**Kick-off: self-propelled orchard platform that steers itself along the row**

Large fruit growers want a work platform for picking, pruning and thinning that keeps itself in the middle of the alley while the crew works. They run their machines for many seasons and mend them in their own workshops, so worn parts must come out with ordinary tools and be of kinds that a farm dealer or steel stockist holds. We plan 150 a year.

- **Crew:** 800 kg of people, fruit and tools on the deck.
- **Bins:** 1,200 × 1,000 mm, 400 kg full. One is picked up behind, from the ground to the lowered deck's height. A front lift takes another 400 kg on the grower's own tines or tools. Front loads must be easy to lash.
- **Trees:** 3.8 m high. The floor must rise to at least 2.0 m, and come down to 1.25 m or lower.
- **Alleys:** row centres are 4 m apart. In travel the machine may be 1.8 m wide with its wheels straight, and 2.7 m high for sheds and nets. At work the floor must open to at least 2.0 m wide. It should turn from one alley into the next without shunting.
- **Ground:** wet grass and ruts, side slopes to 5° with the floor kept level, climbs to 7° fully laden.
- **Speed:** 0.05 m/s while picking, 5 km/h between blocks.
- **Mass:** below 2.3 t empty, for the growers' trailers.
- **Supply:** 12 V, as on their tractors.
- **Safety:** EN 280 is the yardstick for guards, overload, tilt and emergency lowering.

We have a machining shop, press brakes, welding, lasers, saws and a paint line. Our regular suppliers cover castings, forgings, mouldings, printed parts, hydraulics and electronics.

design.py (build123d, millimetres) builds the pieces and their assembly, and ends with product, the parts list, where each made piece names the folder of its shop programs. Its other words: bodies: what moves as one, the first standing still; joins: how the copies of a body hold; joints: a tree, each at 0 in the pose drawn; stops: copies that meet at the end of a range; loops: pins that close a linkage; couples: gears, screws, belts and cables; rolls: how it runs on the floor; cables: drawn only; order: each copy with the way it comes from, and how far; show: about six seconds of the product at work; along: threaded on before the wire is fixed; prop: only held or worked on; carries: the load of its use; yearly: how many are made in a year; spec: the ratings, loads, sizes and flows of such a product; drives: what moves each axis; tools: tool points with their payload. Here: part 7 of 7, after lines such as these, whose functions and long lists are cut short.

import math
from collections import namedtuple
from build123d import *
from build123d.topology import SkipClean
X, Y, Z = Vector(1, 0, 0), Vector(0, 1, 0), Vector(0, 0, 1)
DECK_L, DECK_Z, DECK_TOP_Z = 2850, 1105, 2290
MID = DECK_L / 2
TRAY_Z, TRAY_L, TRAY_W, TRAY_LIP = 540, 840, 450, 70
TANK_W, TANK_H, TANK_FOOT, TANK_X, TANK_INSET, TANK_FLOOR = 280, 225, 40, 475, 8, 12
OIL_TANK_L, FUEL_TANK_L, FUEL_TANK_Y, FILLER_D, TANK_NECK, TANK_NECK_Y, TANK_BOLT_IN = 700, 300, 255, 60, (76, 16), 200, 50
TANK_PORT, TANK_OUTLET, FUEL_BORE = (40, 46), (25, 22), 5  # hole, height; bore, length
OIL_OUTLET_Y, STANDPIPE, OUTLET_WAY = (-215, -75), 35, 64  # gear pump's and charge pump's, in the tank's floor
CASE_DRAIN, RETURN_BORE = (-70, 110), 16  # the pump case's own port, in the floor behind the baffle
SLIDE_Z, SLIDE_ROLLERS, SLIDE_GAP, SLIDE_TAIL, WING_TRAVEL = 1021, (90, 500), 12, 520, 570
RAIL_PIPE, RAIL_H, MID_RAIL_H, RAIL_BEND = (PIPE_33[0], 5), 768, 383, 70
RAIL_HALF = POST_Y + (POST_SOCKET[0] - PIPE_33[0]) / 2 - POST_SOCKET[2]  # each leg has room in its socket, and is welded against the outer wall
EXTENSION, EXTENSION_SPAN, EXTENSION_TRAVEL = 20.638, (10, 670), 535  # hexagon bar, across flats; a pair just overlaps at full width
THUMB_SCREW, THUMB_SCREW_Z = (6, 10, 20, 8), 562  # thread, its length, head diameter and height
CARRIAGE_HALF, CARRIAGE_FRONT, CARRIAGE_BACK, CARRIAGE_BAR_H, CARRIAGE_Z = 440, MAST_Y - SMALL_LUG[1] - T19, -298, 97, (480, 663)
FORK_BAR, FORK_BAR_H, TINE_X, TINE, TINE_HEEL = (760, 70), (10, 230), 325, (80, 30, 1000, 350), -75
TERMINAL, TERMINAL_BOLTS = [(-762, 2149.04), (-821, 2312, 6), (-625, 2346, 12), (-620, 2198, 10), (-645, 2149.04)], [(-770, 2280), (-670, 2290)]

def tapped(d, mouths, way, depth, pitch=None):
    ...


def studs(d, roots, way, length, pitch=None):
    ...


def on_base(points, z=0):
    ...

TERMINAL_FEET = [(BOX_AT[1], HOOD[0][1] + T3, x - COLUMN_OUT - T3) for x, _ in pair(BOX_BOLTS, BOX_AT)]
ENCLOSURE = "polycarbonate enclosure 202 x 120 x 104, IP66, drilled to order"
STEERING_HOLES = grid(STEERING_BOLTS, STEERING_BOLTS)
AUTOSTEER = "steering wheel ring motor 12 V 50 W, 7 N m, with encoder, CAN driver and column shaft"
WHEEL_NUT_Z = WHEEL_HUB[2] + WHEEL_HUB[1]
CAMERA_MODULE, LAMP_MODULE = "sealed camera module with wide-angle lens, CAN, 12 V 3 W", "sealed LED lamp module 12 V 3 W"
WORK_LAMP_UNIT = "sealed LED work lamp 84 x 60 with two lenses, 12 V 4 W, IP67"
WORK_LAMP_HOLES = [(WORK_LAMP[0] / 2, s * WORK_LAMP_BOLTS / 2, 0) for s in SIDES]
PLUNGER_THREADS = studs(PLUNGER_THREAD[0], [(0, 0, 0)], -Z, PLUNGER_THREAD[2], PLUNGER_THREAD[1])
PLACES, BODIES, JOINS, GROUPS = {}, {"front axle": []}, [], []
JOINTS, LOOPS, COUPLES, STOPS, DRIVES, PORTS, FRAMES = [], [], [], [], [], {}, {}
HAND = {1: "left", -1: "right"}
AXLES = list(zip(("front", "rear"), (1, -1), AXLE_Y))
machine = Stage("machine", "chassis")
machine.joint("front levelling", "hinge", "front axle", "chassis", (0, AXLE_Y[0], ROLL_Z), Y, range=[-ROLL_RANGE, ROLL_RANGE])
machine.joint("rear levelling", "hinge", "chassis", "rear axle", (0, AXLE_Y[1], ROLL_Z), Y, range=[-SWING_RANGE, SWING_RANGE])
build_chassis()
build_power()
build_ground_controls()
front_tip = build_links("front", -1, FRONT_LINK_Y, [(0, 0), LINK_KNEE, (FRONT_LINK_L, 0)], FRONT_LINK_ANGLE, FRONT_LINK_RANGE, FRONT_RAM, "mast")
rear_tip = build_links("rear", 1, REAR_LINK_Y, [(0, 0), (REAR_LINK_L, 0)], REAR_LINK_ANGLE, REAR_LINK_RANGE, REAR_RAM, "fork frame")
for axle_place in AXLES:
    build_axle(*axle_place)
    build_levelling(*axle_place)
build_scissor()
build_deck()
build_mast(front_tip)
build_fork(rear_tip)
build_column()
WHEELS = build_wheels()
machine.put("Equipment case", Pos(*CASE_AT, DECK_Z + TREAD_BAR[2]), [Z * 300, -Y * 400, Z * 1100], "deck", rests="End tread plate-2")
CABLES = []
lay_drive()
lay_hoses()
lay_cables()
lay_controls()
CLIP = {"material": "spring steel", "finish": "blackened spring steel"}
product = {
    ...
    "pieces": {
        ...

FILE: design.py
        "Guidance terminal": {"bought": "row guidance computer with display and engine instruments, CAN, 12 V 30 W, IP65", "material": "ASA", "finish": "#34353b plastic", "grams": 3000, "threads": tapped(6, on_base(TERMINAL_BOLTS), Z, 16) + tapped(6, TERMINAL_FEET, Y, 15)},
        "Interface box": {"bought": ENCLOSURE, "material": "PC", "finish": "#e4e6e8 plastic", "grams": 380},
        "Interface box lid": {"bought": "lid of a polycarbonate enclosure 202 x 120, with gasket", "material": "PC", "finish": "#e4e6e8 plastic", "grams": 110},
        "Interface box front": {"bought": "front cover of a polycarbonate enclosure, 200 x 98, with gasket", "material": "PC", "finish": "#e4e6e8 plastic", "grams": 70},
        "Steering unit": {"bought": "hydraulic orbital steering unit 50 cc, with relief and shock valves, 4 x M10 on an 82 circle", "material": "cast iron", "finish": "black paint", "grams": 5200, "threads": tapped(10, on_base(STEERING_HOLES), Z, 25)},
        "Steering motor stator": {"bought": AUTOSTEER, "material": "aluminium", "finish": "black paint", "grams": 2200},
        "Steering motor rotor": {"bought": AUTOSTEER, "material": "steel", "finish": "steel", "grams": 800, "threads": studs(12, [(0, 0, WHEEL_NUT_Z - 4)], Z, 21)},
        "Steering wheel": {"bought": "steering wheel 380, three spokes, with spinner knob", "material": "PP", "finish": "black plastic", "grams": 1300},
        "Camera module": {"bought": CAMERA_MODULE, "material": "aluminium", "finish": "black paint", "grams": 90},
        "Camera lens": {"bought": CAMERA_MODULE, "material": "glass", "finish": "chrome", "grams": 6},
        "Lamp module": {"bought": LAMP_MODULE, "material": "aluminium", "finish": "black paint", "grams": 18},
        "Lamp lens": {"bought": LAMP_MODULE, "material": "PC", "finish": "chrome", "grams": 1},
        "Work lamp": {"bought": WORK_LAMP_UNIT, "material": "aluminium", "finish": "black paint", "grams": 140, "threads": tapped(6, WORK_LAMP_HOLES, -X, 14)},
        "Work lamp lens": {"bought": WORK_LAMP_UNIT, "material": "PC", "finish": "chrome", "grams": 1},
        "Retaining chain": {"bought": "link chain DIN763 4 x 32, 7 links, self-colour", "material": "mild steel S235", "finish": "steel", "grams": 62},
        "End bar plug": {"bought": "soft end plug for tube 33.7 x 4.5", "material": "rubber EPDM", "finish": "black rubber", "grams": 6},
        "Extension cap": {"bought": "end cap 33 x 15 for 20.6 mm hexagon bar", "material": "PA6", "finish": "black plastic", "grams": 11},
        "Stop pin": {"bought": "ISO2338 4x16"},
        "Thumb screw": {"bought": "knurled thumb screw M6 x 10 with locking patch, head 20", "material": "steel", "finish": "zinc steel", "threads": studs(THUMB_SCREW[0], [(0, 0, 0)], -Z, THUMB_SCREW[1])},
        "Extension plunger": {"bought": "indexing plunger M10x1, 5 mm pin, short thread", "material": "steel", "finish": "blackened steel", "grams": 25, "threads": PLUNGER_THREADS},
        "Extension interlock": {"bought": "indexing plunger M10x1, 5 mm pin, with two-channel position sensor and coiled lead, 12 V, IP67", "material": "steel", "finish": "blackened steel", "grams": 35, "threads": PLUNGER_THREADS},
        "Low rail plug": {"bought": "soft end plug for tube 21.3 x 3.2", "material": "rubber EPDM", "finish": "black rubber", "grams": 3},
        "Hoop plug": {"bought": "soft end plug for tube 33.7 x 2.6", "material": "rubber EPDM", "finish": "black rubber", "grams": 8},
        "Grommet": {"bought": "sealing cable grommet for a 10 mm hole in a 3 mm wall, 6 mm cable", "material": "rubber EPDM", "finish": "black rubber", "grams": 1},
        "Harness grommet": {"bought": "sealing cable grommet for a 14 mm hole in a 3 mm wall, 10 mm cable", "material": "rubber EPDM", "finish": "black rubber", "grams": 1},
        "Rib grommet": {"bought": "sealing cable grommet for an 8 mm hole in a 2 mm wall, 4 mm cable", "material": "rubber EPDM", "finish": "black rubber", "grams": 1},
        "Bridge grommet": {"bought": "open grommet for a 16 mm hole in 8 mm plate", "material": "rubber EPDM", "finish": "black rubber", "grams": 2},
        "Axle grommet": {"bought": "open grommet for a 52 mm hole in 16 mm plate", "material": "rubber EPDM", "finish": "black rubber", "grams": 8},
        "Hose grommet": {"bought": "open grommet for a 58 mm hole in 3 mm sheet", "material": "rubber EPDM", "finish": "black rubber", "grams": 4},
        "Console grommet": {"bought": "open grommet for a 30 mm hole in 3 mm sheet", "material": "rubber EPDM", "finish": "black rubber", "grams": 2},
        "Hitch pin": {"bought": "hitch pin 17 x 110 with ring", "material": "steel", "finish": "zinc steel", "grams": 230},
        "Lynch pin": {"bought": "lynch pin 8 x 42 with ring and cord", "material": "steel", "finish": "zinc steel", "grams": 35},
        "Fork tine": {"bought": "forged bolt-on fork tine 80 x 30 x 1000, 400 kg", "material": "alloy steel 42CrMo4", "finish": "dark grey paint", "grams": 20000},
        "Equipment case": {"bought": "equipment case 335 x 250 x 170", "material": "PP", "finish": "#2a272c plastic", "grams": 2500, "prop": True},
        "Circlip 20": {"bought": "external retaining ring for a 20 mm shaft, 1.2 thick", **CLIP},
        "Circlip 25": {"bought": "external retaining ring for a 25 mm shaft, 1.2 thick", **CLIP},
        "Circlip 30": {"bought": "external retaining ring for a 30 mm shaft, 1.5 thick", **CLIP},
        "Circlip 35": {"bought": "external retaining ring for a 35 mm shaft, 1.5 thick", **CLIP},
        "Bolt M6x16": {"bought": "ISO4017 M6x16"},
        "Bolt M8x20": {"bought": "ISO4017 M8x20"},
        "Bolt M8x35": {"bought": "ISO4017 M8x35"},
        "Bolt M10x20": {"bought": "ISO4017 M10x20"},
        "Bolt M10x45": {"bought": "ISO4017 M10x45"},
        "Bolt M10x65": {"bought": "ISO4017 M10x65"},
        "Bolt M12x25": {"bought": "ISO4017 M12x25"},
        "Bolt M12x30": {"bought": "ISO4017 M12x30"},
        "Bolt M12x60": {"bought": "ISO4017 M12x60"},
        "Bolt M12x80": {"bought": "ISO4017 M12x80"},
        "Bolt M16x50": {"bought": "ISO4017 M16x50"},
        "Bolt M20x240": {"bought": "ISO4017 M20x240"},
        "Button screw M4x8": {"bought": "ISO7380 M4x8"},
        "Button screw M6x12": {"bought": "ISO7380 M6x12"},
        "Button screw M6x16": {"bought": "ISO7380 M6x16"},
        "Cap screw M10x60": {"bought": "ISO4762 M10x60"},
        "Lock nut M8": {"bought": "ISO7040 M8"},
        "Lock nut M10": {"bought": "ISO7040 M10"},
        "Lock nut M12": {"bought": "ISO7040 M12"},
        "Lock nut M20": {"bought": "ISO7040 M20"},
        "Tapping screw 2.9x9.5": {"bought": "TAPPING 2.9x9.5"},
        "Tapping screw 2.9x13": {"bought": "TAPPING 2.9x13"},
    },
    "bodies": BODIES,
    # Welds are MAG; tread plates and skirts are stitched, tanks welded all round and leak tested.
    "joins": JOINS,  # screws in tapped metal are also set with medium thread locker, which isn't listed
    "joints": JOINTS,
    "loops": LOOPS,
    "couples": COUPLES,
    "stops": STOPS,
    "drives": DRIVES,
    "rolls": {"along": [0, -1, 0], "wheels": WHEELS},
    "tools": [{"on": "Middle tread plate-1", "at": [0, MID, DECK_Z], "payload_kg": 800},
              {"on": "Carriage front bar-1", "at": [0, CARRIAGE_FRONT, CARRIAGE_Z[0] + CARRIAGE_BAR_H], "payload_kg": 400},
              {"on": "Fork tine-1", "at": rear_tip + Vector(-TINE_X, TINE[2] / 2, TINE_HEEL + TINE[1]), "payload_kg": 400}],
    "carries": [{"on": ["Middle tread plate-1", "End tread plate-1", "End tread plate-2"], "newtons": 7850},
                {"on": ["Fork tine-1", "Fork tine-2"], "newtons": 3925}],
    # Supply rails:
    #   +BAT   12 V battery, 74 Ah, and 40 A alternator, through the isolator in the fuse box: starter 200 A (35 mm2), engine loom 15 A.
    #          It reaches two key switches in parallel, on the ground panel and (by signal harness and junction box) on the column. They share one key, and their three
    #          outputs work the ignition, glow and start relays in the fuse box.
    #   +12V   ignition relay, 30 A. In the chassis: engine governor 3 A (CAN, set by the throttle keys); camera with lamps 0.8 A (violet lead); work lamps 0.7 A; ground keypad,
    #          tilt sensor, two load sensors and nine stroke sensors (lift, steering, levelling, front bin lift) 0.7 A, one CAN lead from each to the next. By the power harness to
    #          the junction box: column keypad 0.1 A, safety relay with its coils 5.6 A, interface board 9.6 A (J1), whose 5 A fuse feeds the terminal 2.5 A (J3) and the horn 1.5 A (Q5).
    #   +SAFE  travel only. From the board through two contacts in series in the safety relay and back (J2, 7 A fuse, read by the controller), 5.4 A: pump coils 2 x 1.2 A (Q1, Q2),
    #          float valve 1.5 A (Q3), brake valve 1.5 A (Q4), all by way of the signal harness, and from the fuse box each by a lead of its own.
    #   +DRIVE two contactors in series in the fuse box, 25 A, one on each channel of the safety relay, which watches their mirror contacts: the valve bank's six CAN sections 6 A
    #          (bin lifts, carriage, levelling, rear steering), and by power harness and junction box the steering motor, 8 A peak (its own CAN driver and encoder).
    #   +5V    the board's regulator, 0.15 A: controller, CAN, travel control (J9), wheel speed pickup (J11).
    #   0 V    battery minus to the engine block, and by way of the frame's earth stud to the fuse box; every other lead has its own return core.
    # The safety relay reads two wired channels of each: the three stops in series (column, side, rear), pedal, enabling button, ground selector, the two safety edges, the two
    # extension interlocks, and the side decks' end-of-stroke sensors in series. The two reset buttons share one monitored input. Keys, load, height and tilt come by CAN.
    # Its ten outputs are the two contactors, the fuel solenoid and, by its own lead to the valve bank, seven 1.5 A coils, three at a time: unloading, deck up and down, each side deck in and out.
    #   Stop        drops every output and +SAFE until a reset button is pressed and let go: the pump goes to neutral, the brake valve vents the four release lines, so the
    #               spring brakes close whatever the loop's pressure, and the holding valves lock every cylinder. Letting go of pedal, button or selector does the same, but leaves the engine running.
    #   Travel      only the column's pedal or enabling button closes +SAFE; the ground selector closes the contactors and holds +SAFE open. The controller drives only after it
    #               has seen the knob in neutral with +SAFE on, and only while the knob's two channels lie within 0.5 to 4.5 V and add up to 5 V. The brake valve is off in neutral.
    #   Side decks  move only with one hand on the enabling button and one on the key, and never while the pedal is down. They go out only while both front extensions are
    #               locked at full length; lift and travel need that too, unless both side decks are home. A safety edge cuts only the coil that draws its own deck in.
    #   Overload    above 110 % of the rated load, worked out from pressure and height, the horn sounds and deck up, side decks out and +SAFE stay off (EN 280).
    #   Float       Q3 opens the rear axle's holding valves only while the deck is stowed: both lift sensors say that it is down, and both side decks are home.
    #               Its drain is read back; on a fault the relay opens +SAFE.
    #   Speed       unless the deck is stowed, the controller holds travel to 0.4 m/s by the speed pickup, and brakes if it runs faster or the pickup fails.
    #   Tilt        beyond 3 degrees across or 8 along, deck up and side decks out stay off; unless the deck is stowed, the horn sounds and +SAFE opens too (EN 280).
    "cables": CABLES,
    "order": GROUPS + machine.steps,
    "show": [{"move": {"roll": 700, **{f"{end} {hand} extension": EXTENSION_TRAVEL for end, _, _ in AXLES for hand in HAND.values()}}, "seconds": 1.2},
             {"move": {"deck lift": 31, "front bin lift": 45, "carriage": 220, "rear bin lift": -45}, "seconds": 1.6},
             {"move": {"left side deck": WING_TRAVEL, "right side deck": WING_TRAVEL}, "seconds": 1},
             {"move": {"front levelling": 5, "rear levelling": -5, "front steering": 28, "rear steering": -21, "steering wheel": 340}, "seconds": 1},
             {"move": {"front levelling": 0, "rear levelling": 0, "front steering": 0, "rear steering": 0, "steering wheel": 0, "left side deck": 0, "right side deck": 0}, "seconds": 1},
             {"move": {"deck lift": 0, "front bin lift": 0, "carriage": 0, "rear bin lift": 0}, "seconds": 1.2}],
    "spec": {"grams": 2000000, "volts": 12,
             "loads": [*[{"on": "Top rail-1", "newtons": 1000, "way": [-1, 0, 0], "at": (FRAMES["right rail"] * Pos(0, y, RAIL_H)).position} for y in (0, RAIL_HALF - RAIL_BEND)],  # two pickers at one post, EN 280
                       {"on": "End bar-1", "newtons": 800, "way": [0, 0, -1]}, {"on": "Step-1", "newtons": 1500, "way": [0, 0, -1]}],
             "flows": [*[{"of": "oil", "bar": 0, "in": [-TANK_X, MID + CASE_DRAIN[1], TRAY_Z + TANK_H / 2], "out": [-TANK_X, MID + y, TRAY_Z], "bore": TANK_OUTLET[0]} for y in OIL_OUTLET_Y],
                       {"of": "diesel", "bar": 0, "in": [TANK_X, MID + FUEL_TANK_Y, TRAY_Z + TANK_H / 2], "out": [TANK_X, MID + FUEL_TANK_Y + FUEL_TANK_L / 2, TRAY_Z + TANK_PORT[1]], "bore": FUEL_BORE}]},
}
